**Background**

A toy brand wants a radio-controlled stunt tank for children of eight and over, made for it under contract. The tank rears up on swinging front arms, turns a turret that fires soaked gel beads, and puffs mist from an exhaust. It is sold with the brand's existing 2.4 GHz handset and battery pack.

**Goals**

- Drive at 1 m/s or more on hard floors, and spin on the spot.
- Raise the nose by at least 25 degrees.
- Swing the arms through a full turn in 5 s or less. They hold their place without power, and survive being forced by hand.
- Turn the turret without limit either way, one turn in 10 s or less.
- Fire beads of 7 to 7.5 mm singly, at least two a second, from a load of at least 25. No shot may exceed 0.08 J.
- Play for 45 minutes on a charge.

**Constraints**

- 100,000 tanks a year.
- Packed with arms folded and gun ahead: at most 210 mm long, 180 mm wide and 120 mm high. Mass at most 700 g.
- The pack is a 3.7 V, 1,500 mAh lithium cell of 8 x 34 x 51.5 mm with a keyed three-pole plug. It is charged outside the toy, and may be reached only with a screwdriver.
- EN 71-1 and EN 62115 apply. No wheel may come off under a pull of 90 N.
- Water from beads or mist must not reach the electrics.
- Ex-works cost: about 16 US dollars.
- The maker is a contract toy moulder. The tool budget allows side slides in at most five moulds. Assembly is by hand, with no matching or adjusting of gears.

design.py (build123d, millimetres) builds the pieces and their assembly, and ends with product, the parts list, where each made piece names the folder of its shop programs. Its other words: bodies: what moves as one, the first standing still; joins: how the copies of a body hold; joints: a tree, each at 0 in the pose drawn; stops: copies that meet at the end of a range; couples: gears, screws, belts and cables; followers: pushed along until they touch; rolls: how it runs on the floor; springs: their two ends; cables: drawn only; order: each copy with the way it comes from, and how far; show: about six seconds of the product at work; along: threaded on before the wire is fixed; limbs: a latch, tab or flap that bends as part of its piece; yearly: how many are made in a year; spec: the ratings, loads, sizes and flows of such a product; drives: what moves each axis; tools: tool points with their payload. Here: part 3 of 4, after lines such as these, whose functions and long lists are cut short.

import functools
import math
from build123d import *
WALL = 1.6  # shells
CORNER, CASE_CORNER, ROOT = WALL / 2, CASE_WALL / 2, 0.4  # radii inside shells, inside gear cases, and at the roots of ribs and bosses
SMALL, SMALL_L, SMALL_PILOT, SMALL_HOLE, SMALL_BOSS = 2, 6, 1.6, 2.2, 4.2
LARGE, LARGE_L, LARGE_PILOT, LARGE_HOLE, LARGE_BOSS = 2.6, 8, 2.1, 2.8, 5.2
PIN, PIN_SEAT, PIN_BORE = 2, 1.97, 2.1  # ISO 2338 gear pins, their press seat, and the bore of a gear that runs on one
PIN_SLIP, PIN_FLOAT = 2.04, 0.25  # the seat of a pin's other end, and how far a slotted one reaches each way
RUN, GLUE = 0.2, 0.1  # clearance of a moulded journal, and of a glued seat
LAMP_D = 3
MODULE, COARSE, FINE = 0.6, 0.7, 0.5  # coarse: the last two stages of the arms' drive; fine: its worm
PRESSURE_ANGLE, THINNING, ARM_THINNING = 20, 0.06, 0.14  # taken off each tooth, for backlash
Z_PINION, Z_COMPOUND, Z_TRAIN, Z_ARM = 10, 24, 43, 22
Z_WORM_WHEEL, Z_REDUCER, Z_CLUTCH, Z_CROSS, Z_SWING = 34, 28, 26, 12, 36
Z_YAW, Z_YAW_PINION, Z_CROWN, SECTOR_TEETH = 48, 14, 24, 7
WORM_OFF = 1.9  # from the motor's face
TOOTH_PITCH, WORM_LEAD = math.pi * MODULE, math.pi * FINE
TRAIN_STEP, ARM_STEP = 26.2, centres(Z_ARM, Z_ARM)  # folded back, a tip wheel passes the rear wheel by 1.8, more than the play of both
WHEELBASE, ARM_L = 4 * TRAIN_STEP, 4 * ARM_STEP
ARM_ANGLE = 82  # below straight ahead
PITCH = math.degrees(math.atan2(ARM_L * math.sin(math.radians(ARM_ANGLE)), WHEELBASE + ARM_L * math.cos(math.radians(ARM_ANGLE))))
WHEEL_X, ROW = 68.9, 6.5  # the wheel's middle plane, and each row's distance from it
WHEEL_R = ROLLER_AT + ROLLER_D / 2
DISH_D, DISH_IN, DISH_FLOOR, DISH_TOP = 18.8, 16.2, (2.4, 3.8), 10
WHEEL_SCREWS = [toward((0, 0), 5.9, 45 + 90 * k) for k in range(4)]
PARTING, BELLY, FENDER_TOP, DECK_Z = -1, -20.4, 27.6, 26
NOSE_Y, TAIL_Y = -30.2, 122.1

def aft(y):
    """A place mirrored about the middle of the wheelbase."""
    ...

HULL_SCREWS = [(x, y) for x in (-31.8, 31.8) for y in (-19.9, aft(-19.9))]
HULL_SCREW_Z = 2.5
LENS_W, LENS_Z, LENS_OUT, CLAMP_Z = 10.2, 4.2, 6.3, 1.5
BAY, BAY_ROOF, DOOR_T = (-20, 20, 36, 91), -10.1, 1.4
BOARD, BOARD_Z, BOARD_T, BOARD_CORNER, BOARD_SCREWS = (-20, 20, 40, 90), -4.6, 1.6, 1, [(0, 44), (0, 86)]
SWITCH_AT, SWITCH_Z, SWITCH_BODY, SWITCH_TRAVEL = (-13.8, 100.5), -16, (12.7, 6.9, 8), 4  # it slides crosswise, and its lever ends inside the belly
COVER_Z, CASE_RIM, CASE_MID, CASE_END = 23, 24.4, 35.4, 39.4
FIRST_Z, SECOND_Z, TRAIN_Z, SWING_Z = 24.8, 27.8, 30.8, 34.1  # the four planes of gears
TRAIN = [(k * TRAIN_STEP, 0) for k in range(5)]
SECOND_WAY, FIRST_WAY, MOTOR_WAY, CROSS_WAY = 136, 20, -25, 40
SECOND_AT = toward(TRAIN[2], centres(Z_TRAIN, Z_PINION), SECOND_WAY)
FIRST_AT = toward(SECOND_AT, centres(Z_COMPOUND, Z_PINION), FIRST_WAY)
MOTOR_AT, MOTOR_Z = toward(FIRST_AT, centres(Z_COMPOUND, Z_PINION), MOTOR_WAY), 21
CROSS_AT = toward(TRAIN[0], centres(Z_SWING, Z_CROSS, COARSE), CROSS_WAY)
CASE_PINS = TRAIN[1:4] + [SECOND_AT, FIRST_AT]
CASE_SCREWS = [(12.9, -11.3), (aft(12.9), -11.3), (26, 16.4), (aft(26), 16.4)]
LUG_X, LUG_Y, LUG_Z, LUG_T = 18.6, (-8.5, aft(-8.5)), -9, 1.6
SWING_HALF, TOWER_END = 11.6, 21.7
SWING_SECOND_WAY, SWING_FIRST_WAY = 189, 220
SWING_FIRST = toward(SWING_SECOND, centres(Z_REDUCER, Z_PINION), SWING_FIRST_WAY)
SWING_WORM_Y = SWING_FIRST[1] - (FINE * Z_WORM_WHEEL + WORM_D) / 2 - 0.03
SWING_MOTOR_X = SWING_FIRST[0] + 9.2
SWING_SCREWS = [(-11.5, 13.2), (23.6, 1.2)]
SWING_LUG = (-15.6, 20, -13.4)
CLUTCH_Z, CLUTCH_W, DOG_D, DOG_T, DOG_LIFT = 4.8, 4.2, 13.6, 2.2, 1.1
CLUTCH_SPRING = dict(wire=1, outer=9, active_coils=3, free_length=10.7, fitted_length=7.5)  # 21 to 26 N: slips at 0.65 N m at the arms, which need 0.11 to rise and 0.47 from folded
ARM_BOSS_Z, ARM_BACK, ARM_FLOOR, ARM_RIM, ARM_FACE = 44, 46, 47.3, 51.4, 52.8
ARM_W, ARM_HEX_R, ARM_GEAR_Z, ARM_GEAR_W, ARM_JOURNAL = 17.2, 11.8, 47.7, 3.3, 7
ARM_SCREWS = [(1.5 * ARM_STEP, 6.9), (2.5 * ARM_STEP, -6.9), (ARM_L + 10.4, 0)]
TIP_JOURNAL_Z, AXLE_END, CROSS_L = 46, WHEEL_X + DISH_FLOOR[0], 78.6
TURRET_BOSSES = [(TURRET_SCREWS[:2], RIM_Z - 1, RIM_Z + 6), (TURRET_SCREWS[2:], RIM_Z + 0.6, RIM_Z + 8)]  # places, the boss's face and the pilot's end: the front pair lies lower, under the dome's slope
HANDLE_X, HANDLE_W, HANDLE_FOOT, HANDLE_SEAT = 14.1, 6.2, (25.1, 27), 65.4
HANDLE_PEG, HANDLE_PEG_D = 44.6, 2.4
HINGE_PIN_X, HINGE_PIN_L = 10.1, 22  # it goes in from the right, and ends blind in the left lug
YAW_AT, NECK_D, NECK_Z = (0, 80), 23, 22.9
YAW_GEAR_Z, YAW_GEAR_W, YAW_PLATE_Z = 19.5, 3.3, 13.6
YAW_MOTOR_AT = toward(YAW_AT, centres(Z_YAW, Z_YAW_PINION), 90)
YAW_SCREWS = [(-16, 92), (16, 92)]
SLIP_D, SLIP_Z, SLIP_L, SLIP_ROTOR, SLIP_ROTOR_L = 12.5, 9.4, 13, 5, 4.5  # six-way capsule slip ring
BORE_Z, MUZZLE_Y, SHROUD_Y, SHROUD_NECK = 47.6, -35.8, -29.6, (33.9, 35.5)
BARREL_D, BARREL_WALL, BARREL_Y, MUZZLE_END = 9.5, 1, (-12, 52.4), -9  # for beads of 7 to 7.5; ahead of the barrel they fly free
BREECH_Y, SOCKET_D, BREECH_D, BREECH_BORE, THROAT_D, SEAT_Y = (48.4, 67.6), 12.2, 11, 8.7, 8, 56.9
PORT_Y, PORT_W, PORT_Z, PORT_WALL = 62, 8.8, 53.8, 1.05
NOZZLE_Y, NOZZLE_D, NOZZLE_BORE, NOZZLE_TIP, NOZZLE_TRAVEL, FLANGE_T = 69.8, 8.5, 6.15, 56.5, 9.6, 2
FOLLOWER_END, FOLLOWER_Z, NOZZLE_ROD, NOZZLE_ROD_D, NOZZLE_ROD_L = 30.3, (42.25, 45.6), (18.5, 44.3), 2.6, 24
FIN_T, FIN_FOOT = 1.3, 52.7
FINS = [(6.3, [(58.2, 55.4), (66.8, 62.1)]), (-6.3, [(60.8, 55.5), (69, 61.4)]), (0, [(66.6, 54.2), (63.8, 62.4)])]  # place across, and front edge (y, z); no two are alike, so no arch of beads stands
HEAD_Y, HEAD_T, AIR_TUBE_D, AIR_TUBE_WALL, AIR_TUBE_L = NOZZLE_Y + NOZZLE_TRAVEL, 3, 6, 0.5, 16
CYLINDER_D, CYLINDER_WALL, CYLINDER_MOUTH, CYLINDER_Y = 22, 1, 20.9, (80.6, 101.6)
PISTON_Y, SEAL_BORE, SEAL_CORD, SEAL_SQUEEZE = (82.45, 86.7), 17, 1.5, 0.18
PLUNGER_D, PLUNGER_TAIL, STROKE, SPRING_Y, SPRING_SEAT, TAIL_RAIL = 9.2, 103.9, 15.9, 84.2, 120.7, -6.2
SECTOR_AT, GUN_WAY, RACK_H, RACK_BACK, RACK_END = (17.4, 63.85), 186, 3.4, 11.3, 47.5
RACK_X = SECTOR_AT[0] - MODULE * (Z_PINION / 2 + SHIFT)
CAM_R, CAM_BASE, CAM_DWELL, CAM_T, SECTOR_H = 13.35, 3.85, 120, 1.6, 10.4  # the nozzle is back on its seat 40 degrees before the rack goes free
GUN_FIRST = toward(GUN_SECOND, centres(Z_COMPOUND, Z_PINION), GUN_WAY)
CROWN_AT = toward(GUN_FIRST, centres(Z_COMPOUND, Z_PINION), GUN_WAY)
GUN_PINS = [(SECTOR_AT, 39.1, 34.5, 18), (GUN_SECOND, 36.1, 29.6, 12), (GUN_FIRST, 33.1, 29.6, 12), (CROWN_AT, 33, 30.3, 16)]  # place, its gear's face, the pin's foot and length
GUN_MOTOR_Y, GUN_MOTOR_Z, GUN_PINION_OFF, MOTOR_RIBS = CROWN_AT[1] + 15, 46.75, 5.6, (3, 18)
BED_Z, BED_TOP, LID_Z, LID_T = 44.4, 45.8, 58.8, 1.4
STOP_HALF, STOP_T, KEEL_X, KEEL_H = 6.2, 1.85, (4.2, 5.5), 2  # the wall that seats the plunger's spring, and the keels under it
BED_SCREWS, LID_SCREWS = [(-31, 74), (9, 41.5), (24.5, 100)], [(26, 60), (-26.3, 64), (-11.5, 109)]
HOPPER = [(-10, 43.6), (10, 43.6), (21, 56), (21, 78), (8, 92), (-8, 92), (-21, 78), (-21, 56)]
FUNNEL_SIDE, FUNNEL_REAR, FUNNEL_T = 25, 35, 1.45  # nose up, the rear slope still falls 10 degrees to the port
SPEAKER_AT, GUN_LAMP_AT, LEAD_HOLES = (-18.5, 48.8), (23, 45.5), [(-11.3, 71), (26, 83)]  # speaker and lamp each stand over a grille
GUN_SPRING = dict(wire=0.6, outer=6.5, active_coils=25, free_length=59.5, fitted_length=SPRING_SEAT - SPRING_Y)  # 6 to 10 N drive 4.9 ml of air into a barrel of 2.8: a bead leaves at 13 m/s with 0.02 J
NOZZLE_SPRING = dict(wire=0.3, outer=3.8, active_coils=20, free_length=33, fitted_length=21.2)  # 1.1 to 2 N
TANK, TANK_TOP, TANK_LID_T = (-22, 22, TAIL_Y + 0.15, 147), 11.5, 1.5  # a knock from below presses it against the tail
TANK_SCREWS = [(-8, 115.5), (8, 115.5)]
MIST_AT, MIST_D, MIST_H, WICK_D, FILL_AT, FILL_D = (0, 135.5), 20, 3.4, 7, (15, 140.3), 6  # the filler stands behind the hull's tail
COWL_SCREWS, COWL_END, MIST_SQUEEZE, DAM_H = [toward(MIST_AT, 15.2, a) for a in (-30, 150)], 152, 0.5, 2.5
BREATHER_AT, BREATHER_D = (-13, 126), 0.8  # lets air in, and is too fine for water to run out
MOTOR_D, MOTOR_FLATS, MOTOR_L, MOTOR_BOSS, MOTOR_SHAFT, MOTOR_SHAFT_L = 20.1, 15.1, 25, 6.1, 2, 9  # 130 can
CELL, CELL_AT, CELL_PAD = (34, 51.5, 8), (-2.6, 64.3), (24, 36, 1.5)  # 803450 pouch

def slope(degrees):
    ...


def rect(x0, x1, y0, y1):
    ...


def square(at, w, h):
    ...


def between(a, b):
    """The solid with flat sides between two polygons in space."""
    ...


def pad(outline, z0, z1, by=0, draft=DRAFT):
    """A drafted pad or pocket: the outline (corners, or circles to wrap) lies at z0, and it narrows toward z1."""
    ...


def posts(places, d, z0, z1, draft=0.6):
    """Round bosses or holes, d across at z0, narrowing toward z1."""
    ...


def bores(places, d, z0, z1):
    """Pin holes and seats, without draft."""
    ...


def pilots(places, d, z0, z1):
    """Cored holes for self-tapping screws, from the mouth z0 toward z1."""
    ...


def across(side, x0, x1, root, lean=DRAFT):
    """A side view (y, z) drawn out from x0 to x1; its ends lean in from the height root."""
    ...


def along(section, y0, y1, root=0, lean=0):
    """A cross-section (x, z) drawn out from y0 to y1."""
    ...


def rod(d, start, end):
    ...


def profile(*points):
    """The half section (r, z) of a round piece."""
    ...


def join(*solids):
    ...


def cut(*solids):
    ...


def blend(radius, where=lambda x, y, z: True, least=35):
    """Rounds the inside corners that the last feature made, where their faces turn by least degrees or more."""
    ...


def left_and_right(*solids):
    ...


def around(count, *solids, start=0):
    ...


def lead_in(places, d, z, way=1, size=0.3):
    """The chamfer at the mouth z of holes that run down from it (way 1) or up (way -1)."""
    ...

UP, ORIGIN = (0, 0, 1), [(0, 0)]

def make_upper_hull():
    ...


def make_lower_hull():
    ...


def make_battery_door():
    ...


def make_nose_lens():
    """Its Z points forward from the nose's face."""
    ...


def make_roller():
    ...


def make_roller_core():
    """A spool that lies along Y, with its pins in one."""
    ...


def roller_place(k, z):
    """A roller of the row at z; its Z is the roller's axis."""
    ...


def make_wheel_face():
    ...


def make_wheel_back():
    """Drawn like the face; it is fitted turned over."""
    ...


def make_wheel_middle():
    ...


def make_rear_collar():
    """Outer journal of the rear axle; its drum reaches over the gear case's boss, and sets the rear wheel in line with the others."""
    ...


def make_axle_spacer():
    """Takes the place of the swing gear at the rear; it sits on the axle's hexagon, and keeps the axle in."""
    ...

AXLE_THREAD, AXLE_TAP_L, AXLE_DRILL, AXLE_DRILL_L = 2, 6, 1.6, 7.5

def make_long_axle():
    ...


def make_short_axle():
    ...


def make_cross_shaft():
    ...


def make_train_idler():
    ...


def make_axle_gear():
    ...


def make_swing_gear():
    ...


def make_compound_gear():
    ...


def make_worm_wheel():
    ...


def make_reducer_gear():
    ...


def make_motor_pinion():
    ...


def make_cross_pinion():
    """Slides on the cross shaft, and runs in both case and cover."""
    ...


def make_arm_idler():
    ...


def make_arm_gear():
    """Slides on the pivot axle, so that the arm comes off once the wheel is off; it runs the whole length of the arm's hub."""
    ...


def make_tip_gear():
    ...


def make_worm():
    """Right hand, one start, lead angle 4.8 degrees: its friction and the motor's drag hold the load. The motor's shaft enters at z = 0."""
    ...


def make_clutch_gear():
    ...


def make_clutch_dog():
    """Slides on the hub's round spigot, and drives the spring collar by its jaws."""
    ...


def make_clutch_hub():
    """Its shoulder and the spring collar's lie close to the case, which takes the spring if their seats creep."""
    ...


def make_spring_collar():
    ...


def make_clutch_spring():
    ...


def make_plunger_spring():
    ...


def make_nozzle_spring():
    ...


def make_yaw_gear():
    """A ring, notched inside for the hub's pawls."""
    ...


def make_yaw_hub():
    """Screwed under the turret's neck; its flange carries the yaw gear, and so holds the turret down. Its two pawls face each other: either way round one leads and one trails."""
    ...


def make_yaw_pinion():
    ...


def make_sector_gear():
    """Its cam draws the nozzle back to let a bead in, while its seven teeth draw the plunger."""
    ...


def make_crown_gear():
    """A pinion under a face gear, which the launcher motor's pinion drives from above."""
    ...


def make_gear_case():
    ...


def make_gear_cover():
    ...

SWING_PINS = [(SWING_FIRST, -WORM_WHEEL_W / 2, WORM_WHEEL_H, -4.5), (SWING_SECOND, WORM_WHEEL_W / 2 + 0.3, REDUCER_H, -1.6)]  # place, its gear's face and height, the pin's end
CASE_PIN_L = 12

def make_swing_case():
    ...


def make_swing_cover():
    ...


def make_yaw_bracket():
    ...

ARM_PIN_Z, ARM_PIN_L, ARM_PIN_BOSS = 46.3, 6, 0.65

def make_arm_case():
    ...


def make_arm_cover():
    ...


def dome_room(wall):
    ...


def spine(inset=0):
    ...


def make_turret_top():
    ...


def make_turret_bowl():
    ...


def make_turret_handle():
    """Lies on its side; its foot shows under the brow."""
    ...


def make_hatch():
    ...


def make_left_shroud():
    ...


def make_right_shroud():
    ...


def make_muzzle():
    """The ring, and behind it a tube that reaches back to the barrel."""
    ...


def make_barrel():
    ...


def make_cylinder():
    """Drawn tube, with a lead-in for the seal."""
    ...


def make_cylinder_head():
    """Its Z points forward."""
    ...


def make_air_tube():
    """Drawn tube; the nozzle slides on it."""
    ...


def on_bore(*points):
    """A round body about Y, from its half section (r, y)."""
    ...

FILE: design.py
def at_bore(solid):
    return Pos(0, 0, BORE_Z) * solid


def funnel(drop=0):
    """The room over the hopper's floor, which falls to the port from all sides."""
    port, high = square((0, PORT_Y), PORT_W, PORT_W), 24
    side, rear = high / slope(FUNNEL_SIDE), high / slope(FUNNEL_REAR)
    rim = [(x + math.copysign(side, x), y + (rear if y > PORT_Y else -side)) for x, y in port]
    return between([(*p, PORT_Z - drop) for p in port], [(*p, PORT_Z - drop + high) for p in rim])


def breech_port():
    return pad(square((0, PORT_Y), PORT_W, PORT_W), PORT_Z - BORE_Z + 2, 0, draft=0.55)


def make_breech():
    """The nozzle pushes a bead from under the port into the throat, and shuts on the cone behind it."""
    (front, rear), socket, bore, throat, way = BREECH_Y, (BARREL_D + GLUE) / 2, BARREL_D / 2 - BARREL_WALL, THROAT_D / 2, BREECH_BORE / 2
    step, half = BARREL_Y[1] + 1.6, PORT_W / 2 + PORT_WALL
    with BuildPart() as breech:
        join(on_bore((0, front), (SOCKET_D / 2, front + 0.05), (SOCKET_D / 2, step), (BREECH_D / 2, step + 0.05), (BREECH_D / 2, rear - 0.05), (0, rear)))
        join(pad(rect(-half, half, PORT_Y - half, rear - 0.07), 0, PORT_Z - BORE_Z + 1, draft=0.55))
        cut(on_bore((0, front), (socket + 0.3, front), (socket, front + 0.3), (socket, BARREL_Y[1]), (bore, BARREL_Y[1]), (throat, step), (throat, SEAT_Y), (way, SEAT_Y + way - throat), (way, rear - 0.3), (way + 0.3, rear), (0, rear)))
        cut(breech_port(), Pos(0, 0, -BORE_Z) * funnel(), pad(rect(-FIN_T / 2 - 0.2, FIN_T / 2 + 0.2, PORT_Y, rear + 1), FIN_FOOT - BORE_Z - 0.1, 9, draft=-1))
    return breech.part


def make_nozzle():
    """Its Z points forward from the back of its flange, and its Y up. Its three fins stir the beads at every stroke."""
    r, tip, (low, high) = NOZZLE_D / 2, NOZZLE_Y - NOZZLE_TIP, (z - BORE_Z for z in FOLLOWER_Z)
    foot, half = FIN_FOOT - BORE_Z, max(abs(x) for x, _ in FINS) + FIN_T / 2
    cone = lambda radius: NOZZLE_Y - SEAT_Y - (radius - THROAT_D / 2) - 0.02
    with BuildPart() as nozzle:
        join(pad([(-half, foot + 0.4), (-half, -2), (-3.4, low), (FOLLOWER_END, low), (FOLLOWER_END, high), (10, high), (half, 1), (half, foot + 0.4)], 0, FLANGE_T, draft=0))
        revolve(profile((0, FLANGE_T), (r, FLANGE_T), (r - 0.1, cone(r - 0.1)), (3.6, cone(3.6)), (0, cone(3.6))), Axis.Z)
        for x, ((y0, z0), (y1, z1)) in FINS:
            join(across([(foot, 0), (foot + 0.15, NOZZLE_Y - y0 - 0.05), (z0 - BORE_Z, NOZZLE_Y - y0), (z1 - BORE_Z, NOZZLE_Y - y1), (z1 - BORE_Z + 0.1, 0)], x - FIN_T / 2, x + FIN_T / 2, 0, 0.55))
        join(posts([(NOZZLE_ROD[0], NOZZLE_ROD[1] - BORE_Z)], NOZZLE_ROD_D, 0, -NOZZLE_ROD_L, 0.55))
        cut(posts(ORIGIN, NOZZLE_BORE, 0, tip, -0.55), lead_in(ORIGIN, NOZZLE_BORE, 0, -1, 0.2))
    return nozzle.part


SEAL_Y = sum(PISTON_Y) / 2
GATE_FLAT = CYLINDER_D / 2 - CYLINDER_WALL - 0.6  # on the piston's two lands: the gate's stub stays clear of the cylinder


def spring_pocket():
    r = GUN_SPRING["outer"] / 2 + 0.15
    return on_bore((0, SPRING_Y), (r, SPRING_Y), (r + 0.2, PLUNGER_TAIL + 1), (0, PLUNGER_TAIL + 1))


def make_plunger():
    """Its rack reaches forward beside the cylinder."""
    wall, (front, rear), root, r = CYLINDER_D / 2 - CYLINDER_WALL, PISTON_Y, RACK_X - 1.25 * MODULE, PLUNGER_D / 2
    head, groove, bridge, first = wall - 0.1, wall - SEAL_CORD + SEAL_SQUEEZE, CYLINDER_Y[1] + 0.2, SECTOR_AT[1] - 1.2
    flank = lambda h: TOOTH_PITCH / 4 - THINNING / 2 - h * slope(PRESSURE_ANGLE)
    rack = [(RACK_X + h, first - k * TOOTH_PITCH + s * flank(h)) for k in range(SECTOR_TEETH - 1, -1, -1) for s, h in ((-1, -1.25 * MODULE), (-1, MODULE), (1, MODULE), (1, -1.25 * MODULE))]
    with BuildPart() as plunger:
        join(on_bore((0, front), (head, front), (head, SEAL_Y - 1.05), (groove, SEAL_Y - 1), (groove, SEAL_Y + 1), (head, SEAL_Y + 1.05), (head, rear), (r, rear + 0.1), (r, PLUNGER_TAIL - 0.4), (r - 0.4, PLUNGER_TAIL), (0, PLUNGER_TAIL)))
        join(pad([(-4, bridge - 3), (4, bridge - 10), (head - 0.3, bridge - 3), (head - 0.3, bridge), (RACK_BACK, bridge), (RACK_BACK, RACK_END), (root, RACK_END), *rack, (root, PLUNGER_TAIL - 0.8), (RACK_BACK, PLUNGER_TAIL + 0.9),
                  (6.4, PLUNGER_TAIL + 0.9), (5.3, PLUNGER_TAIL - 0.1), (TAIL_RAIL + 0.1, PLUNGER_TAIL - 0.1), (TAIL_RAIL + 0.1, bridge)], -RACK_H / 2, RACK_H / 2, draft=0))
        cut(spring_pocket(), across([(front - 1, -11), (front + 0.11, -11), (front, 0), (front + 0.11, 11), (front - 1, 11)], -wall, wall, 0, 0))  # and the face's draft
        cut(along([(-GATE_FLAT, 0), (0.1 - GATE_FLAT, 6), (-wall, 6), (-wall, -6), (0.1 - GATE_FLAT, -6)], front - 1, rear + 1))
    return plunger.part


PISTON_END = PISTON_Y[1] + STROKE + 0.3


def troughs(inset=0):
    """Under the breech's socket, and under the cylinder."""
    spans = ((SOCKET_D, BREECH_Y[0], BARREL_Y[1]), (CYLINDER_D, HEAD_Y, PISTON_END))
    return [at_bore(on_bore((0, a - 1.5 + inset), (d / 2 + 1.4 - inset, a - 1.3 + inset), (d / 2 + 1.4 - inset, b + 1.3 - inset), (0, b + 1.5 - inset))) for d, a, b in spans]


def gun_room():
    """Barrel, breech, cylinder and plunger lie in it."""
    barrel, socket, breech, cylinder, piston, plunger = (d / 2 + 0.05 for d in (BARREL_D + 0.1, SOCKET_D, BREECH_D + 0.2, CYLINDER_D, CYLINDER_D - 2 * CYLINDER_WALL + 0.3, PLUNGER_D + 0.3))
    step, wall = BARREL_Y[1] + 1.9, PLUNGER_TAIL + STROKE
    return [at_bore(on_bore((0, 36), (barrel, 36), (barrel, BREECH_Y[0] - 0.05), (socket, BREECH_Y[0] - 0.03), (socket, step), (breech, step), (breech, NOZZLE_Y), (0, NOZZLE_Y))),
            at_bore(on_bore((0, HEAD_Y), (cylinder, HEAD_Y - 0.03), (cylinder, CYLINDER_Y[1] + 0.05), (piston, CYLINDER_Y[1] + 0.07), (piston, PISTON_END), (plunger, PISTON_END + 0.1), (plunger, wall + 0.02), (0, wall + 0.05)))]


def nozzle_window():
    return pad(rect(-7.4, FOLLOWER_END + 0.4, BREECH_Y[1], HEAD_Y + 0.05), FOLLOWER_Z[0] - 0.3, BORE_Z, draft=0)


def spring_lug(by=0):
    """The nozzle's spring bears on it, and its rod passes through."""
    y = NOZZLE_Y + NOZZLE_SPRING["fitted_length"]
    return pad(rect(NOZZLE_ROD[0] - 3.2 - by, NOZZLE_ROD[0] + 3.2 + by, y, y + 1.4), NOZZLE_ROD[1] - 2.6 - by, BED_TOP + 0.6, draft=0)

def make_launcher_bed():
    outline = [(-7, 39), (22, 39), (26.5, 43.5), (33.4, 62), (33.4, 86), (27.5, 102), (21, 109), (12, 116), (9.5, 120), (4.6, 121.7), (-4.6, 121.7), (-9.5, 120), (-12, 116), (-24, 108), (-30, 98), (-34.2, 78), (-34.2, 68), (-28, 48), (-22, 41)]
    (x, z), lug, wall = NOZZLE_ROD, NOZZLE_Y + NOZZLE_SPRING["fitted_length"], PLUNGER_TAIL + STROKE
    half = [(4.1, GUN_MOTOR_Y - MOTOR_SHAFT_L - 0.5), (4.1, GUN_MOTOR_Y - 0.05), (MOTOR_FLATS / 2 + 0.1, GUN_MOTOR_Y - 0.05), (MOTOR_FLATS / 2 + 0.1, GUN_MOTOR_Y + MOTOR_L + 0.1), (3.3, GUN_MOTOR_Y + MOTOR_L + 0.1), (3.3, GUN_MOTOR_Y + MOTOR_L + 5.5)]
    motor = [(CROWN_AT[0] + a, y) for a, y in half] + [(CROWN_AT[0] - a, y) for a, y in half[::-1]]
    with BuildPart() as bed:
        join(pad(outline, BED_Z, BED_TOP), [t & pad(rect(-14, 14, 30, 120), BED_Z + 0.5, 30, draft=0) for t in troughs()], posts([SPEAKER_AT], SPEAKER_D + 2.2, BED_Z, BED_TOP + 1.6))
        # the rack's fence, the rail for the plunger's tail, and the wall that stops it and seats its spring
        top, rail = BORE_Z + RACK_H / 2, TAIL_RAIL - 1.3
        join(pad(rect(RACK_BACK - 1.4, RACK_BACK - 0.1, RACK_END + 4, BREECH_Y[1] - 0.1), BED_TOP, top, draft=0.55), pad(rect(rail, TAIL_RAIL, PISTON_END + 0.2, wall), BED_TOP, top, draft=0.55))
        stop = [(rail, wall - 1), (TAIL_RAIL, wall - 1), (TAIL_RAIL, wall), (STOP_HALF - 1, wall), (STOP_HALF, wall + 1), (4.6, wall + STOP_T), (-4.6, wall + STOP_T), (rail, wall + 0.8)]
        keel = [(PISTON_END + 1, BED_Z), (wall + 1.4, BED_Z), (wall - 2, BED_Z - KEEL_H), (PISTON_END + 1, BED_Z - KEEL_H)]
        join(pad(stop, BED_TOP, BORE_Z + 4, draft=0.55), left_and_right(across(keel, *KEEL_X, BED_Z, 0.55)))
        join(posts(LID_SCREWS, SMALL_BOSS + 0.3, BED_TOP, LID_Z), posts([GUN_LAMP_AT], 5.6, BED_TOP, BED_TOP + 1.2), posts([CROWN_AT], 4.2, BED_TOP, BED_TOP + 1.6), posts([GUN_FIRST], 2.6, BED_Z, sum(GUN_PINS[2][2:]) + 0.1))
        r = GUN_SPRING["outer"] / 2 + 0.1
        cut(gun_room(), nozzle_window(), rod(2 * r, (0, wall - 1, BORE_Z), (0, SPRING_SEAT, BORE_Z)), pad(rect(-r, r, wall - 1, SPRING_SEAT), BORE_Z, BORE_Z + 5, draft=-0.55))
        cut([pad(o, 43, 47, draft=0) for o in (motor, rect(x - 2.2, x + 2.2, HEAD_Y - 1, lug), rect(x - 1.6, x + 1.6, lug, NOZZLE_Y + NOZZLE_ROD_L + NOZZLE_TRAVEL + 0.5), *(square(at, 3.6, 3) for at in LEAD_HOLES))])
        join(spring_lug())
        r = NOZZLE_ROD_D / 2
        cut(rod(2 * r, (x, lug - 1, z), (x, lug + 2, z)), pad(rect(x - r, x + r, lug - 1, lug + 2), z, BORE_Z, draft=0))
        cut(bores([SECTOR_AT], 2 * CAM_BASE + 0.5, 44, 47), bores([CROWN_AT], PIN_SLIP, 44, sum(GUN_PINS[3][2:]) + 0.05), lead_in([CROWN_AT], PIN_SLIP, BED_Z, -1))
        cut(pilots(LID_SCREWS, SMALL_PILOT, LID_Z, BED_TOP), bores(BED_SCREWS, SMALL_HOLE, 44, 47), bores([GUN_LAMP_AT], LAMP_D + GLUE, 44, 48))
        cut(bores([SPEAKER_AT], SPEAKER_D + GLUE, BED_TOP, BED_TOP + 3), bores([SPEAKER_AT], 16.8, 44, 47))
    return bed.part


def make_hopper():
    """A funnel for some 30 beads, with a wall that reaches the dome. It is the launcher's lid too."""
    room = dome_room(WALL + 0.5) + spine(WALL + 0.5)
    tail = [(-22.4, 77), (-25, 82), (-25, 96), (-14, 111), (-2.5, 121), (2.5, 121), (8, 101), (8, 90)]
    half = PORT_W / 2 + PORT_WALL + 0.05
    with BuildPart() as hopper:
        join(pad(HOPPER, LID_Z, 74, 1.4, 0.6) & room, pad(tail, LID_Z, LID_Z + LID_T), posts(LID_SCREWS[2:], 6, LID_Z, LID_Z + LID_T))
        blend(CASE_CORNER, lambda x, y, z: abs(z - LID_Z - LID_T) < 0.1 and y > 80)
        join([pad([(x, y, 3), (0.8 * x, y, 3)], LID_Z, LID_Z + LID_T) for x, y in LID_SCREWS[:2]])
        blend(ROOT, lambda x, y, z: z > LID_Z + LID_T - 0.1)
        cut(pad(HOPPER, LID_Z - 0.1, 74, 0.15, 0.6) - funnel(FUNNEL_T))
        blend(CASE_CORNER, lambda x, y, z: z > LID_Z + 0.5 and y > 60)
        join(funnel(FUNNEL_T) & pad(HOPPER, 45, LID_Z + 0.5, 1.35, 0))
        # fingers that hold breech, cylinder, motor, rack and spring down, and the boss of the sector's pin
        round_room = [at_bore(rod(d + 0.1, (0, a, 0), (0, b, 0))) for d, a, b in ((SOCKET_D, *BREECH_Y), (CYLINDER_D, *CYLINDER_Y))] + [rod(MOTOR_D + 0.1, (CROWN_AT[0], GUN_MOTOR_Y, GUN_MOTOR_Z), (CROWN_AT[0], 100, GUN_MOTOR_Z))]
        fingers = [(rect(-4, 4, 50, 51.4), 52), (rect(-7, 7, 82, 83.4), 55), (rect(-7, 7, 98, 99.4), 55), *((square((CROWN_AT[0] + 1.2, GUN_MOTOR_Y + y), 7, 1.4), 55) for y in MOTOR_RIBS)]
        fingers += [(rect(RACK_BACK + 0.2, RACK_BACK + 1.6, 66, 74), BORE_Z + RACK_H / 2 + 0.15), (rect(-2, 2, SPRING_SEAT - 1.5, SPRING_SEAT - 0.1), BORE_Z + PLUNGER_D / 2 + 0.2)]
        join([pad(o, 66 if o[0][1] < 85 else LID_Z + 1, z, draft=0.55).cut(*round_room) for o, z in fingers], posts([SECTOR_AT], 4.6, 62, GUN_PINS[0][1] + SECTOR_H + 0.2))
        cut(pad(HOPPER, 74.1, 50, 0.3, 0.6) & funnel())
        blend(CASE_CORNER)
        cut(at_bore(rod(BREECH_D + 0.2, (0, 52, 0), (0, PORT_Y, 0))), left_and_right(pad(square((HANDLE_X, HANDLE_PEG + 0.5), 6.2, 6.4), HANDLE_SEAT - 3.4, 70, draft=-1)))
        cut(pad(rect(-half, half, PORT_Y - half, BREECH_Y[1] + 0.05), 50, 60, draft=0), [pad(rect(x - FIN_T / 2 - 0.2, x + FIN_T / 2 + 0.2, PORT_Y - half, HEAD_Y + 0.3), 50, 66, draft=0) for x, _ in FINS])
        cut(bores(LID_SCREWS, SMALL_HOLE, 54, 62), bores([SECTOR_AT], PIN_SLIP, 48, sum(GUN_PINS[0][2:]) + 0.05), lead_in([SECTOR_AT], PIN_SLIP, GUN_PINS[0][1] + SECTOR_H + 0.2, -1))
    return hopper.part


# ---------------------------------------------------------------- mist pod

def tank_outline():
    x0, x1, y0, y1 = TANK
    return [(x0 + 3.2, y0 + 3.2, 3.2), (x1 - 3.2, y0 + 3.2, 3.2), (x1 - 5, y1 - 5, 5), (x0 + 5, y1 - 5, 5)]


def make_mist_tank():
    with BuildPart() as tank:
        join(pad(tank_outline(), TANK_TOP, PARTING), pad(rect(-11.4, 11.4, 112.8, TAIL_Y + 1.1), PARTING + WALL, PARTING))
        blend(CORNER)
        cut(pad(tank_outline(), TANK_TOP + 0.1, PARTING + 1.4, -1.4), bores(TANK_SCREWS, SMALL_HOLE, -2, 2))
        blend(CORNER)
        join([Pos(*MIST_AT) * s for s in around(3, pad(rect(WICK_D / 2 + 0.05, WICK_D / 2 + 2.5, -0.55, 0.55), 0, 3.2), start=90)])  # the wick's foot
    return tank.part


def make_tank_lid():
    top = TANK_TOP + TANK_LID_T
    with BuildPart() as lid:
        join(pad(tank_outline(), TANK_TOP, top), pad(tank_outline(), TANK_TOP, TANK_TOP - 1.2, -1.45) - pad(tank_outline(), TANK_TOP - 1.3, TANK_TOP + 0.1, -2.5))
        join(posts([MIST_AT], MIST_D + 2.2, top - 0.2, top + 1.8), posts(COWL_SCREWS, SMALL_BOSS + 0.1, top, EAR_Z), posts([MIST_AT], WICK_D + 2.6, TANK_TOP, TANK_TOP - 3))
        x0, x1, y0, _ = TANK
        join((pad(tank_outline(), top, top + DAM_H, -0.03) - pad(tank_outline(), top + DAM_H, top, -1.05)) & pad(rect(x0 - 1, x1 + 1, y0 - 1, aft(NOSE_Y) + 2), top, top + DAM_H))  # a dam turns spilt water aft
        cut(posts([MIST_AT], MIST_D + 0.2, top + 2, top), posts([MIST_AT], WICK_D + 0.2, top + 0.1, 8), bores([FILL_AT], FILL_D, 11, 14), bores([BREATHER_AT], BREATHER_D, 11, 14), bores(COWL_SCREWS, SMALL_PILOT, 20, top - 0.7))
        cut(pad(rect(-1.5, 1.5, MIST_AT[1] - 11.6, MIST_AT[1] - 9), top + 2, top))  # way for the disc's leads
    return lid.part


COWL_Z, COWL_H, COWL_BORE = TANK_TOP + TANK_LID_T + MIST_H - MIST_SQUEEZE, 5, 13
EAR_Z, EAR_T = COWL_Z + 1.5, 1.4


def cowl_gutter():
    """The room over the disc: open to the sky, with a floor that falls to the rear."""
    side = [(MIST_AT[1], COWL_Z + 1.7), (COWL_END + 1, COWL_Z + 1), (COWL_END + 1, COWL_Z + 6), (MIST_AT[1], COWL_Z + 6)]
    return across(side, -COWL_BORE / 2 - 0.6, COWL_BORE / 2 + 0.6, COWL_Z + 6, 7)


def cowl_ears(z0, z1, by=0):
    return pad([(*COWL_SCREWS[0], 3.3), (*COWL_SCREWS[1], 3.3)], z0, z1, by)


def make_mist_cowl():
    """Its foot squeezes the disc's ring all round; the mist rises through it unhindered, behind the turret."""
    with BuildPart() as cowl:
        join(pad(rect(-8.4, 8.4, MIST_AT[1], COWL_END), COWL_Z, COWL_Z + COWL_H, draft=2), posts([MIST_AT], 16.9, COWL_Z, COWL_Z + COWL_H, 2), bores([MIST_AT], MIST_D, COWL_Z, EAR_Z), cowl_ears(EAR_Z, EAR_Z + 2.6))
        cut(cowl_gutter(), posts([MIST_AT], COWL_BORE, COWL_Z, COWL_Z + 6, -7), bores(COWL_SCREWS, SMALL_HOLE, 16, 20), posts(COWL_SCREWS, 4.3, EAR_Z + 3, EAR_Z + EAR_T))
    return cowl.part


TETHER_AT = (COWL_SCREWS[0][0] - FILL_AT[0], COWL_SCREWS[0][1] - FILL_AT[1])


def make_fill_plug():
    """Its tab stands clear above cowl and fender; its tether ends in an eye under the cowl's ear."""
    r = FILL_D / 2
    with BuildPart() as plug:
        revolve(profile((0, 1.4), (r + 1.2, 1.4), (r + 1.4, 0), (r + 0.25, 0), (r + 0.25, -1.6), (r + 0.5, -2.1), (r - 0.4, -3.6), (r - 1.3, -3.6), (r - 1.4, 0), (0, 0)), Axis.Z)
        join(pad(rect(-3.8, 3.8, -1.2, 1.2), 1.4, 20))
        join(pad([(0, 0, 1.5), (*TETHER_AT, 1.5)], 0, 1) - posts(ORIGIN, FILL_D, 0, 1)[0], posts([TETHER_AT], 7.2, 0, 1))
        cut(bores([TETHER_AT], SMALL_BOSS + 0.3, -1, 2))
    return plug.part


def make_board():
    with BuildPart() as board:
        with BuildSketch():
            RectangleRounded(BOARD[1] - BOARD[0], BOARD[3] - BOARD[2], BOARD_CORNER)
            with Locations(*[(x, y - (BOARD[2] + BOARD[3]) / 2) for x, y in BOARD_SCREWS]):
                Circle(SMALL_HOLE / 2, mode=Mode.SUBTRACT)
        extrude(amount=BOARD_T)
    return board.part


# ---------------------------------------------------------------- bought parts

def tapping_screw(d, length):
    with BuildPart() as screw:
        revolve(profile((0, -length), (0.1 * d, -length), (d / 2, 0.8 * d - length), (d / 2, 0), (0.95 * d, 0), (0.95 * d, 0.48 * d), (0.65 * d, 0.83 * d), (0, 0.83 * d)), Axis.Z)
        cut(around(2, pad(square((0, 0), 1.1 * d, 0.26 * d), 0.84 * d, 0.4 * d, draft=8), start=0)[:1], pad(square((0, 0), 0.26 * d, 1.1 * d), 0.84 * d, 0.4 * d, draft=8))
    return screw.part


def machine_screw(d, length):
    with BuildPart() as screw:
        revolve(profile((0, -length), (0.38 * d, -length), (d / 2, 0.12 * d - length), (d / 2, 0), (d, 0), (d, 0.36 * d), (0.6 * d, 0.8 * d), (0, 0.8 * d)), Axis.Z)
        cut(pad(square((0, 0), d, 0.26 * d), 0.81 * d, 0.35 * d, draft=8), pad(square((0, 0), 0.26 * d, d), 0.81 * d, 0.35 * d, draft=8))
    return screw.part


def dowel(length):
    with BuildPart() as pin:
        r = PIN / 2
        revolve(profile((0, 0), (r - 0.2, 0), (r, 0.2), (r, length - 0.2), (r - 0.2, length), (0, length)), Axis.Z)
    return pin.part


def bush(d, bore, length):
    with BuildPart() as ring:
        join(bores(ORIGIN, d, 0, -length))
        cut(bores(ORIGIN, bore, 0, -length))
    return ring.part


def make_hinge_pin():
    with BuildPart() as pin:
        join(dowel(HINGE_PIN_L), bores(ORIGIN, PIN + 0.06, HINGE_PIN_L - 3.4, HINGE_PIN_L - 0.4))  # a straight knurl, drawn at its mean diameter
    return pin.part


def can(d, flats, z0, z1):
    return bores(ORIGIN, d, z0, z1)[0] & pad(square((0, 0), d + 1, flats), z0, z1, draft=0)


MOTOR_TABS = 6.6  # the terminals, to each side of the axis


def make_motor():
    with BuildPart() as motor:
        join(can(MOTOR_D, MOTOR_FLATS, 0, 5 - MOTOR_L))
        fillet(motor.faces().sort_by(Axis.Z)[-1].edges(), 0.9)
        join(can(MOTOR_D - 1, MOTOR_FLATS - 1, 5 - MOTOR_L, -MOTOR_L), bores(ORIGIN, MOTOR_BOSS, -MOTOR_L - 1.5, 1.6))
        join([pad(square((s * MOTOR_TABS, 0), 0.4, 2), -MOTOR_L, -MOTOR_L - 3, draft=0) for s in (-1, 1)])
        cut(bores(ORIGIN, MOTOR_SHAFT + 0.04, -2.6, 2))
    return motor.part


def make_motor_shaft():  # its straight knurl, which bites into pinion or worm, is left out
    with BuildPart() as shaft:
        join(bores(ORIGIN, MOTOR_SHAFT, -2.5, MOTOR_SHAFT_L))
        chamfer(shaft.edges().group_by(Axis.Z)[-1], 0.2)
    return shaft.part


def make_yaw_motor():
    with BuildPart() as motor:
        join(pad(square((0, 0), 12, 10), 0, -1.5, draft=0), pad(square((0, 0), 12, 10), -8, -9, draft=0), bores([(4.9, -3.9), (-4.9, 3.9)], 2, -1, -8.5), bores([(-1.8, -1.8)], 5.8, -8.2, -5))
        join(can(12, 10, -9, -24), bores(ORIGIN, 4, 0, 0.8), bores(ORIGIN, 5, -24, -25), [pad(square((s * 4, 0), 0.4, 1.8), -24, -27, draft=0) for s in (-1, 1)])
        cut(bores(ORIGIN, 3.06, -2, 2), bores([(-4.5, 0), (4.5, 0)], 1.6, -2, 2))
    return motor.part


def make_yaw_motor_shaft():
    with BuildPart() as shaft:
        join(bores(ORIGIN, 3, -4.5, 10), bores(ORIGIN, 7.4, -4.5, -1.7))
        cut(pad(rect(-2, 2, 1, 2), 1, 11, draft=0))
    return shaft.part


def make_slip_ring():
    with BuildPart() as capsule:
        join(bores(ORIGIN, SLIP_D, 0, SLIP_L))
        cut(bores(ORIGIN, SLIP_ROTOR + 0.1, 2, SLIP_L - 1.5), bores(ORIGIN, SLIP_ROTOR - 0.9, 2, SLIP_L))
    return capsule.part


def make_slip_ring_rotor():
    with BuildPart() as rotor:
        join(bores(ORIGIN, SLIP_ROTOR, 2.1, SLIP_L - 1.6), bores(ORIGIN, SLIP_ROTOR - 1, 3, SLIP_L + 1), bores(ORIGIN, SLIP_ROTOR, SLIP_L + 0.1, SLIP_L + SLIP_ROTOR_L))
    return rotor.part


def make_cell():
    with BuildPart() as cell:
        join(pad(square((0, 2.25), CELL[0], CELL[1] - 4.5), 0, CELL[2], draft=0))
        fillet(cell.edges().filter_by(Axis.Y), 2.4)
        join(pad(square((0, 2.25 - CELL[1] / 2), CELL[0] - 1.5, 4.5), 2.2, 5.8, draft=0))  # protection board
    return cell.part


def make_cell_pad():
    with BuildPart() as foam:
        Box(*CELL_PAD, align=(Align.CENTER, Align.CENTER, Align.MAX))
    return foam.part


def make_cell_plug():
    with BuildPart() as plug:
        join(pad(square((0, 0), 3.8, 9), 0, 8.4, draft=0), pad(square((0, 6.5), 3, 4), 0.5, 7.9, draft=0))
    return plug.part


def make_switch():
    long, wide, high = SWITCH_BODY
    with BuildPart() as body:
        join(pad(square((0, 0), long, wide), 0.8, high, draft=0), pad(square((0, 0), long - 0.4, wide - 0.4), 0, 1, draft=0), [pad(square((x, 0), 1.2, 0.4), 0, -3.2, draft=0) for x in (-4.7, 0, 4.7)])
        cut(pad(square((0, 0), SWITCH_TRAVEL + 4.2, 3.2), high - 1, high + 1, draft=0))
    return body.part


def make_switch_lever():
    with BuildPart() as lever:
        join(pad(square((-SWITCH_TRAVEL / 2, 0), 4, 3), SWITCH_BODY[2] - 0.95, SWITCH_BODY[2] + 4, draft=0))
    return lever.part


SPEAKER_D = 20  # outside diameter
SPEAKER_H = 4  # depth over all
SPEAKER_RIM = 1.6  # width of the gasket on the rim
SPEAKER_RIM_H = 0.5  # gasket thickness
SPEAKER_TRAY = 2  # basket depth, rim to floor
SPEAKER_FLOOR = 14.6  # diameter of the basket's floor
SPEAKER_CUP = 10  # magnet cup diameter
SPEAKER_VENT = 1.6  # vents in the floor


def make_speaker_basket():
    a, b, g = SPEAKER_D / 2 - SPEAKER_RIM - 0.8, SPEAKER_FLOOR / 2, -SPEAKER_RIM_H
    with BuildPart() as basket:
        with BuildSketch(Plane.XZ):  # 0.5 mm sheet, pressed to a tray with a flat rim
            with BuildLine():
                Polyline((0, -SPEAKER_TRAY), (b, -SPEAKER_TRAY), (a, g), (SPEAKER_D / 2, g), (SPEAKER_D / 2, g - 0.5), (a + 0.5, g - 0.5), (b + 0.4, -SPEAKER_TRAY - 0.5), (0, -SPEAKER_TRAY - 0.5), close=True)
            make_face()
        revolve(axis=Axis.Z)
        with PolarLocations((SPEAKER_CUP + SPEAKER_FLOOR) / 4, 6):
            Cylinder(SPEAKER_VENT / 2, 100, mode=Mode.SUBTRACT)
        with Locations((0, 0, -SPEAKER_H)):
            Cylinder(SPEAKER_CUP / 2, SPEAKER_H - SPEAKER_TRAY, align=(Align.CENTER, Align.CENTER, Align.MIN))  # the magnet in its cup
        fillet(basket.edges().group_by(Axis.Z)[0], 0.5)
    return basket.part


def make_speaker_cone():
    a, g, c = SPEAKER_D / 2 - SPEAKER_RIM, -SPEAKER_RIM_H, SPEAKER_CUP * 0.36
    roll, low = 0.07 * SPEAKER_D, -SPEAKER_TRAY + 0.6
    with BuildPart() as cone:
        with BuildSketch(Plane.XZ):  # rim, roll, cone and dome: one curve drawn twice, 0.25 mm apart
            with BuildLine():
                for up in (0, 0.25):
                    Line((a - 0.02, g + up), (a - 0.8, g + up))
                    ThreePointArc((a - 0.8, g + up), (a - 0.8 - roll / 2, g + up + 0.1 * roll), (a - 0.8 - roll, g + up))
                    Line((a - 0.8 - roll, g + up), (c, low + up))
                    ThreePointArc((c, low + up), (c / 2, low + up + 0.19 * c), (0, low + up + 0.25 * c))
                Line((a - 0.02, g), (a - 0.02, g + 0.25))
                Line((0, low + 0.25 * c), (0, low + 0.25 * c + 0.25))
            make_face()
        revolve(axis=Axis.Z)
    return cone.part


def make_speaker_gasket():
    with BuildPart() as gasket:
        Cylinder(SPEAKER_D / 2, SPEAKER_RIM_H, align=(Align.CENTER, Align.CENTER, Align.MAX))
        Cylinder(SPEAKER_D / 2 - SPEAKER_RIM, SPEAKER_RIM_H, align=(Align.CENTER, Align.CENTER, Align.MAX), mode=Mode.SUBTRACT)
    return gasket.part


def make_speaker_terminals():
    wide = (SPEAKER_FLOOR - SPEAKER_CUP) / 2 - 0.6
    with BuildPart() as terminals:
        with Locations((0, -(SPEAKER_FLOOR + SPEAKER_CUP) / 4, -SPEAKER_TRAY - 0.5)):
            Box(SPEAKER_CUP * 0.38, wide, 0.6, align=(Align.CENTER, Align.CENTER, Align.MAX))
        with Locations((-SPEAKER_CUP * 0.1, -(SPEAKER_FLOOR + SPEAKER_CUP) / 4, -SPEAKER_TRAY - 1.1), (SPEAKER_CUP * 0.1, -(SPEAKER_FLOOR + SPEAKER_CUP) / 4, -SPEAKER_TRAY - 1.1)):
            Cylinder(min(wide, SPEAKER_CUP * 0.2) * 0.4, 0.2, align=(Align.CENTER, Align.CENTER, Align.MAX))  # solder
    return terminals.part


def make_lamp():
    with BuildPart() as lamp:
        join(bores(ORIGIN, 3.8, 0, 1), bores(ORIGIN, 3, 1, 3.7), [pad(square((s * 1.25, 0), 0.5, 0.5), 0, -4, draft=0) for s in (-1, 1)])
        with Locations((0, 0, 3.7)):
            Sphere(1.49)
    return lamp.part


def make_mist_disc():
    """A 16 mm piezo mesh disc in its silicone ring."""
    with BuildPart() as disc:
        revolve(profile((0, 1.4), (6.5, 1.4), (6.5, 0), (MIST_D / 2, 0), (MIST_D / 2, MIST_H), (6.5, MIST_H), (6.5, 2.1), (4, 2.1), (4, 1.6), (0, 1.6)), Axis.Z)
    return disc.part


WICK_L = TANK_TOP + TANK_LID_T - PARTING + 1  # squeezed by 1 against the mesh


def make_wick():
    with BuildPart() as wick:
        join(bores(ORIGIN, WICK_D, 0, WICK_L))
    return wick.part


def make_piston_seal():
    with BuildPart() as seal:
        Torus((SEAL_BORE + SEAL_CORD) / 2, SEAL_CORD / 2)
    return seal.part


# ---------------------------------------------------------------- places

HULL = Pos(0, 0, WHEEL_R + WHEELBASE * math.sin(math.radians(PITCH))) * Rot(-PITCH, 0, 0)
SIDE_ON = Plane.YZ.location
SIDES = ("left", "right")
FRAME = {"left": HULL * SIDE_ON, "right": HULL * Pos(0, WHEELBASE) * Rot(0, 0, 180) * SIDE_ON}  # the right side is the left one turned about
PIVOT = {"left": 0, "right": 4}  # which gear of the train sits on the arm's pivot
ARM_WAY = {"left": 180 + ARM_ANGLE, "right": -ARM_ANGLE}
WHEEL_TURN = {"left": (9, 9, 14), "right": (23, 23, 23)}
FLIP = Rot(180, 0, 0)


def spot(at, z, turn=0):
    return Pos(at[0], at[1], z) * Rot(0, 0, turn)


def meshed(turn, count, way, other):
    """How a gear of other teeth stands, in mesh with one that stands at turn and lies opposite to way from it."""
    return way + 180 + 180 / other + (way - turn) * count / other


def nearest(turn, count, wanted):
    """Of all the ways to fit a gear and the wheel on its hexagon, the one nearest to the wanted turn of the wheel."""
    fits = [(turn + 360 * k / count, 60 * j) for k in range(count) for j in range(3)]
    return min(fits, key=lambda f: abs((sum(f) - wanted + 45) % 90 - 45))


def worm_turn(way, distance, tooth):
    """Sets a worm's groove on the tooth that lies so far along it from the point of mesh."""
    return way - 360 * (distance - WORM_OFF + tooth) / WORM_LEAD


def side_places(side):
    """Where the gears, axles and wheels of one side stand."""
    frame, pivot, wanted = FRAME[side], PIVOT[side], WHEEL_TURN[side]
    train, arm_train = [wanted[0]], [wanted[0] - ARM_WAY[side]]
    for _ in range(4):
        train.append(meshed(train[-1], Z_TRAIN, 180 * bool(pivot), Z_TRAIN))
        arm_train.append(meshed(arm_train[-1], Z_ARM, 0, Z_ARM))
    train[4], rear_key = nearest(train[4], Z_TRAIN, wanted[2])
    arm_train[4], tip_key = nearest(arm_train[4], Z_ARM, wanted[1] - ARM_WAY[side])
    seats = TRAIN[::-1] if pivot else TRAIN
    second = meshed(train[2], Z_TRAIN, SECOND_WAY, Z_PINION)
    first = meshed(second, Z_COMPOUND, FIRST_WAY, Z_PINION)
    arm = frame * spot(seats[0], 0, ARM_WAY[side])
    return dict(
        frame=frame, arm=arm, motor=frame * spot(MOTOR_AT, MOTOR_Z, 90), pinion=frame * spot(MOTOR_AT, FIRST_Z - 0.3, meshed(first, Z_COMPOUND, MOTOR_WAY, Z_PINION)),
        train=[frame * spot(at, TRAIN_Z, turn) for at, turn in zip(seats, train)], compounds=[frame * spot(SECOND_AT, SECOND_Z, second), frame * spot(FIRST_AT, FIRST_Z, first)],
        arm_train=[arm * spot((k * ARM_STEP, 0), ARM_GEAR_Z, turn) for k, turn in enumerate(arm_train)],
        wheels=[frame * spot(seats[0], WHEEL_X, train[0]), arm * spot((ARM_L, 0), WHEEL_X, arm_train[4] + tip_key), frame * spot(seats[4], WHEEL_X, train[4] + rear_key)])


PLACES = [side_places(s) for s in SIDES]
WHEELS = [w for p in PLACES for w in p["wheels"]]
ROLLERS = [w * roller_place(k, z) for w in WHEELS for z in (-ROW, ROW) for k in range(4)]
SWING = FRAME["left"]
CROSS_TURN = meshed(ARM_WAY["left"], Z_SWING, CROSS_WAY, Z_CROSS)
CROSS = SWING * spot(CROSS_AT, 0, CROSS_TURN)
SWING_TURNS = [meshed(meshed(CROSS_TURN, Z_CLUTCH, SWING_SECOND_WAY, Z_PINION), Z_REDUCER, SWING_FIRST_WAY, Z_PINION), meshed(CROSS_TURN, Z_CLUTCH, SWING_SECOND_WAY, Z_PINION)]
SWING_GEARS = [SWING * spot(at, face, turn) for (at, face, *_), turn in zip(SWING_PINS, SWING_TURNS)]
SWING_MOTOR = SWING * Plane((SWING_MOTOR_X, SWING_WORM_Y, 0), x_dir=UP, z_dir=(-1, 0, 0)).location
SWING_WORM = SWING_MOTOR * spot((0, 0), WORM_OFF, worm_turn(90, SWING_MOTOR_X - SWING_FIRST[0], -FINE * Z_WORM_WHEEL / 2 * math.radians(SWING_TURNS[0] - 270)))
GUN_TURNS = [250]
for count in (Z_TRAIN, Z_COMPOUND, Z_COMPOUND):
    GUN_TURNS.append(meshed(GUN_TURNS[-1], count, GUN_WAY, Z_PINION))
GUN_GEARS = [HULL * spot(at, face, turn) for (at, face, *_), turn in zip(GUN_PINS, GUN_TURNS)]
GUN_MOTOR = HULL * Plane((CROWN_AT[0], GUN_MOTOR_Y, GUN_MOTOR_Z), x_dir=UP, z_dir=(0, -1, 0)).location
GUN_PINION = GUN_MOTOR * spot((0, 0), GUN_PINION_OFF, 180 + 180 / Z_PINION - (GUN_TURNS[3] - 90) * Z_CROWN / Z_PINION)
MOTORS = [PLACES[0]["motor"], PLACES[1]["motor"], SWING_MOTOR, GUN_MOTOR]
YAW_MOTOR, YAW_PINION_TURN = HULL * spot(YAW_MOTOR_AT, YAW_PLATE_Z), meshed(0, Z_YAW, 90, Z_YAW_PINION)
LENS = HULL * Pos(0, NOSE_Y, LENS_Z) * Rot(90, 0, 0)
SWITCH = HULL * spot(SWITCH_AT, SWITCH_Z + SWITCH_BODY[2]) * FLIP
SPEAKER = HULL * spot(SPEAKER_AT, BED_TOP) * FLIP
SPRING_Z = CLUTCH_Z + CLUTCH_W + DOG_T
MIST_Z = TANK_TOP + TANK_LID_T


def in_bore(y):
    """On the barrel's axis, with Z pointing aft."""
    return HULL * Pos(0, y, BORE_Z) * Rot(-90, 0, 0)


def on_rod(y):
    return HULL * Pos(NOZZLE_ROD[0], y, NOZZLE_ROD[1]) * Rot(-90, 0, 0)


# Each set of screws or pins: its name and its places
SMALL_SCREWS = {
    **{f"wheel {k}": [w * spot(at, -DISH_FLOOR[1]) * FLIP for at in WHEEL_SCREWS] for k, w in enumerate(WHEELS)},
    **{f"{s} arm": [p["arm"] * spot(at, ARM_FACE) for at in ARM_SCREWS] for s, p in zip(SIDES, PLACES)},
    **{f"{s} case": [FRAME[s] * spot(at, COVER_Z) * FLIP for at in CASE_SCREWS] for s in SIDES},
    "swing case": [SWING * spot(at, -SWING_HALF) * FLIP for at in SWING_SCREWS],
    "lugs": [HULL * spot((s * LUG_X, y), LUG_Z + LUG_T + 0.04) for s in (-1, 1) for y in LUG_Y] + [HULL * spot(SWING_LUG, SWING_LUG[2] + LUG_T + 0.04)],
    "board": [HULL * spot(at, BOARD_Z + BOARD_T) for at in BOARD_SCREWS],
    "tank": [HULL * spot(at, PARTING + WALL) for at in TANK_SCREWS],
    "cowl": [HULL * spot(at, EAR_Z + EAR_T) for at in COWL_SCREWS],
    "yaw bracket": [HULL * spot(at, YAW_PLATE_Z) * FLIP for at in YAW_SCREWS],
    "bed": [HULL * spot(at, BED_TOP) for at in BED_SCREWS],
    "hopper": [HULL * spot(at, LID_Z + LID_T) for at in LID_SCREWS],
}
AXLE_SCREWS = [w * Pos(0, 0, DISH_FLOOR[1]) for w in WHEELS]
LARGE_SCREWS = {"hull": [HULL * spot(at, HULL_SCREW_Z) * FLIP for at in HULL_SCREWS], "turret": [HULL * spot(at, face - WALL) * FLIP for places, face, _ in TURRET_BOSSES for at in places]}
CASE_PIN_PLACES = {**{s: [FRAME[s] * spot(at, COVER_Z + 0.3) for at in CASE_PINS] for s in SIDES}, "swing": [SWING * spot(at, end) for at, *_, end in SWING_PINS],
                   "launcher": [HULL * spot(at, foot) for at, _, foot, _ in GUN_PINS[1:3]]}

if __name__ == "__main__":
    (roller, core, face, middle, back, long_axle, short_axle, collar, arm_case, arm_cover, arm_gear, arm_idler, gear_case, gear_cover, axle_gear, idler, compound, pinion, swing_gear, cross_pinion,
     handle, motor, motor_shaft, lamp, small_screw, large_screw, axle_screw, motor_screw, case_pin, arm_pin) = (
        make_roller(), make_roller_core(), make_wheel_face(), make_wheel_middle(), make_wheel_back(), make_long_axle(), make_short_axle(), make_rear_collar(), make_arm_case(), make_arm_cover(),
        make_arm_gear(), make_arm_idler(), make_gear_case(), make_gear_cover(), make_axle_gear(), make_train_idler(), make_compound_gear(), make_motor_pinion(), make_swing_gear(), make_cross_pinion(),
        make_turret_handle(), make_motor(), make_motor_shaft(), make_lamp(), tapping_screw(SMALL, SMALL_L), tapping_screw(LARGE, LARGE_L), machine_screw(AXLE_THREAD, 6), machine_screw(1.6, 3),
        dowel(CASE_PIN_L), dowel(ARM_PIN_L))
    assembly = Compound(children=[
        HULL * make_lower_hull(),  # Lower hull-1
        HULL * make_upper_hull(),  # Upper hull-1
        LENS * make_nose_lens(),  # Nose lens-1
        HULL * make_battery_door(),  # Battery door-1
        *[w * face for w in WHEELS],  # Wheel face
        *[w * middle for w in WHEELS],  # Wheel middle
        *[w * Rot(0, 0, 45) * FLIP * back for w in WHEELS],  # Wheel back
        *[r * roller for r in ROLLERS],  # Roller
        *[r * Rot(90, 0, 0) * core for r in ROLLERS],  # Roller core
        *[p["wheels"][k] * Pos(0, 0, DISH_FLOOR[0]) * long_axle for p in PLACES for k in (0, 2)],  # Long axle
        *[p["wheels"][1] * Pos(0, 0, DISH_FLOOR[0]) * short_axle for p in PLACES],  # Short axle
        *[p["wheels"][2] * Pos(0, 0, -WHEEL_X) * collar for p in PLACES],  # Rear collar
        *[p["train"][4] * Pos(0, 0, SWING_Z - TRAIN_Z) * make_axle_spacer() for p in PLACES],  # Axle spacer
        *[p["arm"] * arm_case for p in PLACES],  # Arm case
        *[p["arm"] * arm_cover for p in PLACES],  # Arm cover
        *[p["arm_train"][0] * arm_gear for p in PLACES],  # Arm gear
        *[p["arm_train"][4] * make_tip_gear() for p in PLACES],  # Tip gear
        *[g * arm_idler for p in PLACES for g in p["arm_train"][1:4]],  # Arm idler
        *[p["frame"] * gear_case for p in PLACES],  # Gear case
        *[p["frame"] * gear_cover for p in PLACES],  # Gear cover
        *[p["train"][k] * axle_gear for p in PLACES for k in (0, 4)],  # Axle gear
        *[g * idler for p in PLACES for g in p["train"][1:4]],  # Train idler
        *[g * compound for g in PLACES[0]["compounds"] + PLACES[1]["compounds"] + GUN_GEARS[1:3]],  # Compound gear
        *[at * pinion for at in (PLACES[0]["pinion"], PLACES[1]["pinion"], GUN_PINION)],  # Motor pinion
        *[p["arm"] * Pos(0, 0, SWING_Z) * swing_gear for p in PLACES],  # Swing gear
        *[CROSS * way * Pos(0, 0, SWING_Z) * cross_pinion for way in (Pos(), FLIP)],  # Cross pinion
        CROSS * Pos(0, 0, CROSS_L / 2) * make_cross_shaft(),  # Cross shaft-1
        CROSS * Pos(0, 0, CLUTCH_Z) * make_clutch_hub(),  # Clutch hub-1
        CROSS * Pos(0, 0, CLUTCH_Z) * make_clutch_gear(),  # Clutch gear-1
        CROSS * Pos(0, 0, CLUTCH_Z + CLUTCH_W) * make_clutch_dog(),  # Clutch dog-1
        CROSS * Pos(0, 0, SPRING_Z) * make_clutch_spring(),  # Clutch spring-1
        CROSS * Pos(0, 0, SPRING_Z + CLUTCH_SPRING["fitted_length"]) * make_spring_collar(),  # Spring collar-1
        SWING * make_swing_case(),  # Swing case-1
        SWING * make_swing_cover(),  # Swing cover-1
        SWING_WORM * make_worm(),  # Worm-1
        SWING_GEARS[0] * make_worm_wheel(),  # Worm wheel-1
        SWING_GEARS[1] * make_reducer_gear(),  # Reducer gear-1
        HULL * make_turret_bowl(),  # Turret bowl-1
        HULL * make_turret_top(),  # Turret top-1
        *[HULL * Pos(s * HANDLE_X) * SIDE_ON * handle for s in (1, -1)],  # Turret handle
        HULL * make_hatch(),  # Hatch-1
        HULL * SIDE_ON * make_left_shroud(),  # Left shroud-1
        HULL * SIDE_ON * make_right_shroud(),  # Right shroud-1
        in_bore(SHROUD_Y) * FLIP * make_muzzle(),  # Muzzle-1
        in_bore(BARREL_Y[0]) * make_barrel(),  # Barrel-1
        in_bore(CYLINDER_Y[0]) * make_cylinder(),  # Cylinder-1
        HULL * Pos(0, 0, BORE_Z) * make_breech(),  # Breech-1
        HULL * Pos(0, 0, BORE_Z) * make_plunger(),  # Plunger-1
        in_bore(SEAL_Y) * make_piston_seal(),  # Piston seal-1
        in_bore(SPRING_Y) * make_plunger_spring(),  # Plunger spring-1
        in_bore(HEAD_Y) * FLIP * make_cylinder_head(),  # Cylinder head-1
        in_bore(HEAD_Y + HEAD_T - 0.1) * FLIP * make_air_tube(),  # Air tube-1
        in_bore(NOZZLE_Y) * FLIP * make_nozzle(),  # Nozzle-1
        on_rod(NOZZLE_Y) * make_nozzle_spring(),  # Nozzle spring-1
        GUN_GEARS[0] * make_sector_gear(),  # Sector gear-1
        GUN_GEARS[3] * make_crown_gear(),  # Crown gear-1
        HULL * make_launcher_bed(),  # Launcher bed-1
        HULL * make_hopper(),  # Hopper-1
        HULL * spot(YAW_AT, YAW_GEAR_Z) * make_yaw_gear(),  # Yaw gear-1
        HULL * spot(YAW_AT, YAW_GEAR_Z) * make_yaw_hub(),  # Yaw hub-1
        HULL * spot(YAW_MOTOR_AT, YAW_GEAR_Z - 0.3, YAW_PINION_TURN) * make_yaw_pinion(),  # Yaw pinion-1
        HULL * make_yaw_bracket(),  # Yaw bracket-1
        HULL * make_mist_tank(),  # Mist tank-1
        HULL * make_tank_lid(),  # Tank lid-1
        HULL * make_mist_cowl(),  # Mist cowl-1
        HULL * spot(FILL_AT, MIST_Z) * make_fill_plug(),  # Fill plug-1
        HULL * Pos(0, (BOARD[2] + BOARD[3]) / 2, BOARD_Z) * make_board(),  # Board-1
        *[m * motor for m in MOTORS],  # Motor
        *[m * motor_shaft for m in MOTORS],  # Motor shaft
        YAW_MOTOR * make_yaw_motor(),  # Yaw motor-1
        YAW_MOTOR * Rot(0, 0, YAW_PINION_TURN) * make_yaw_motor_shaft(),  # Yaw motor shaft-1
        HULL * spot(YAW_AT, SLIP_Z) * make_slip_ring(),  # Slip ring-1
        HULL * spot(YAW_AT, SLIP_Z) * make_slip_ring_rotor(),  # Slip ring rotor-1
        HULL * spot(CELL_AT, BELLY + DOOR_T - 0.2) * make_cell(),  # Cell-1
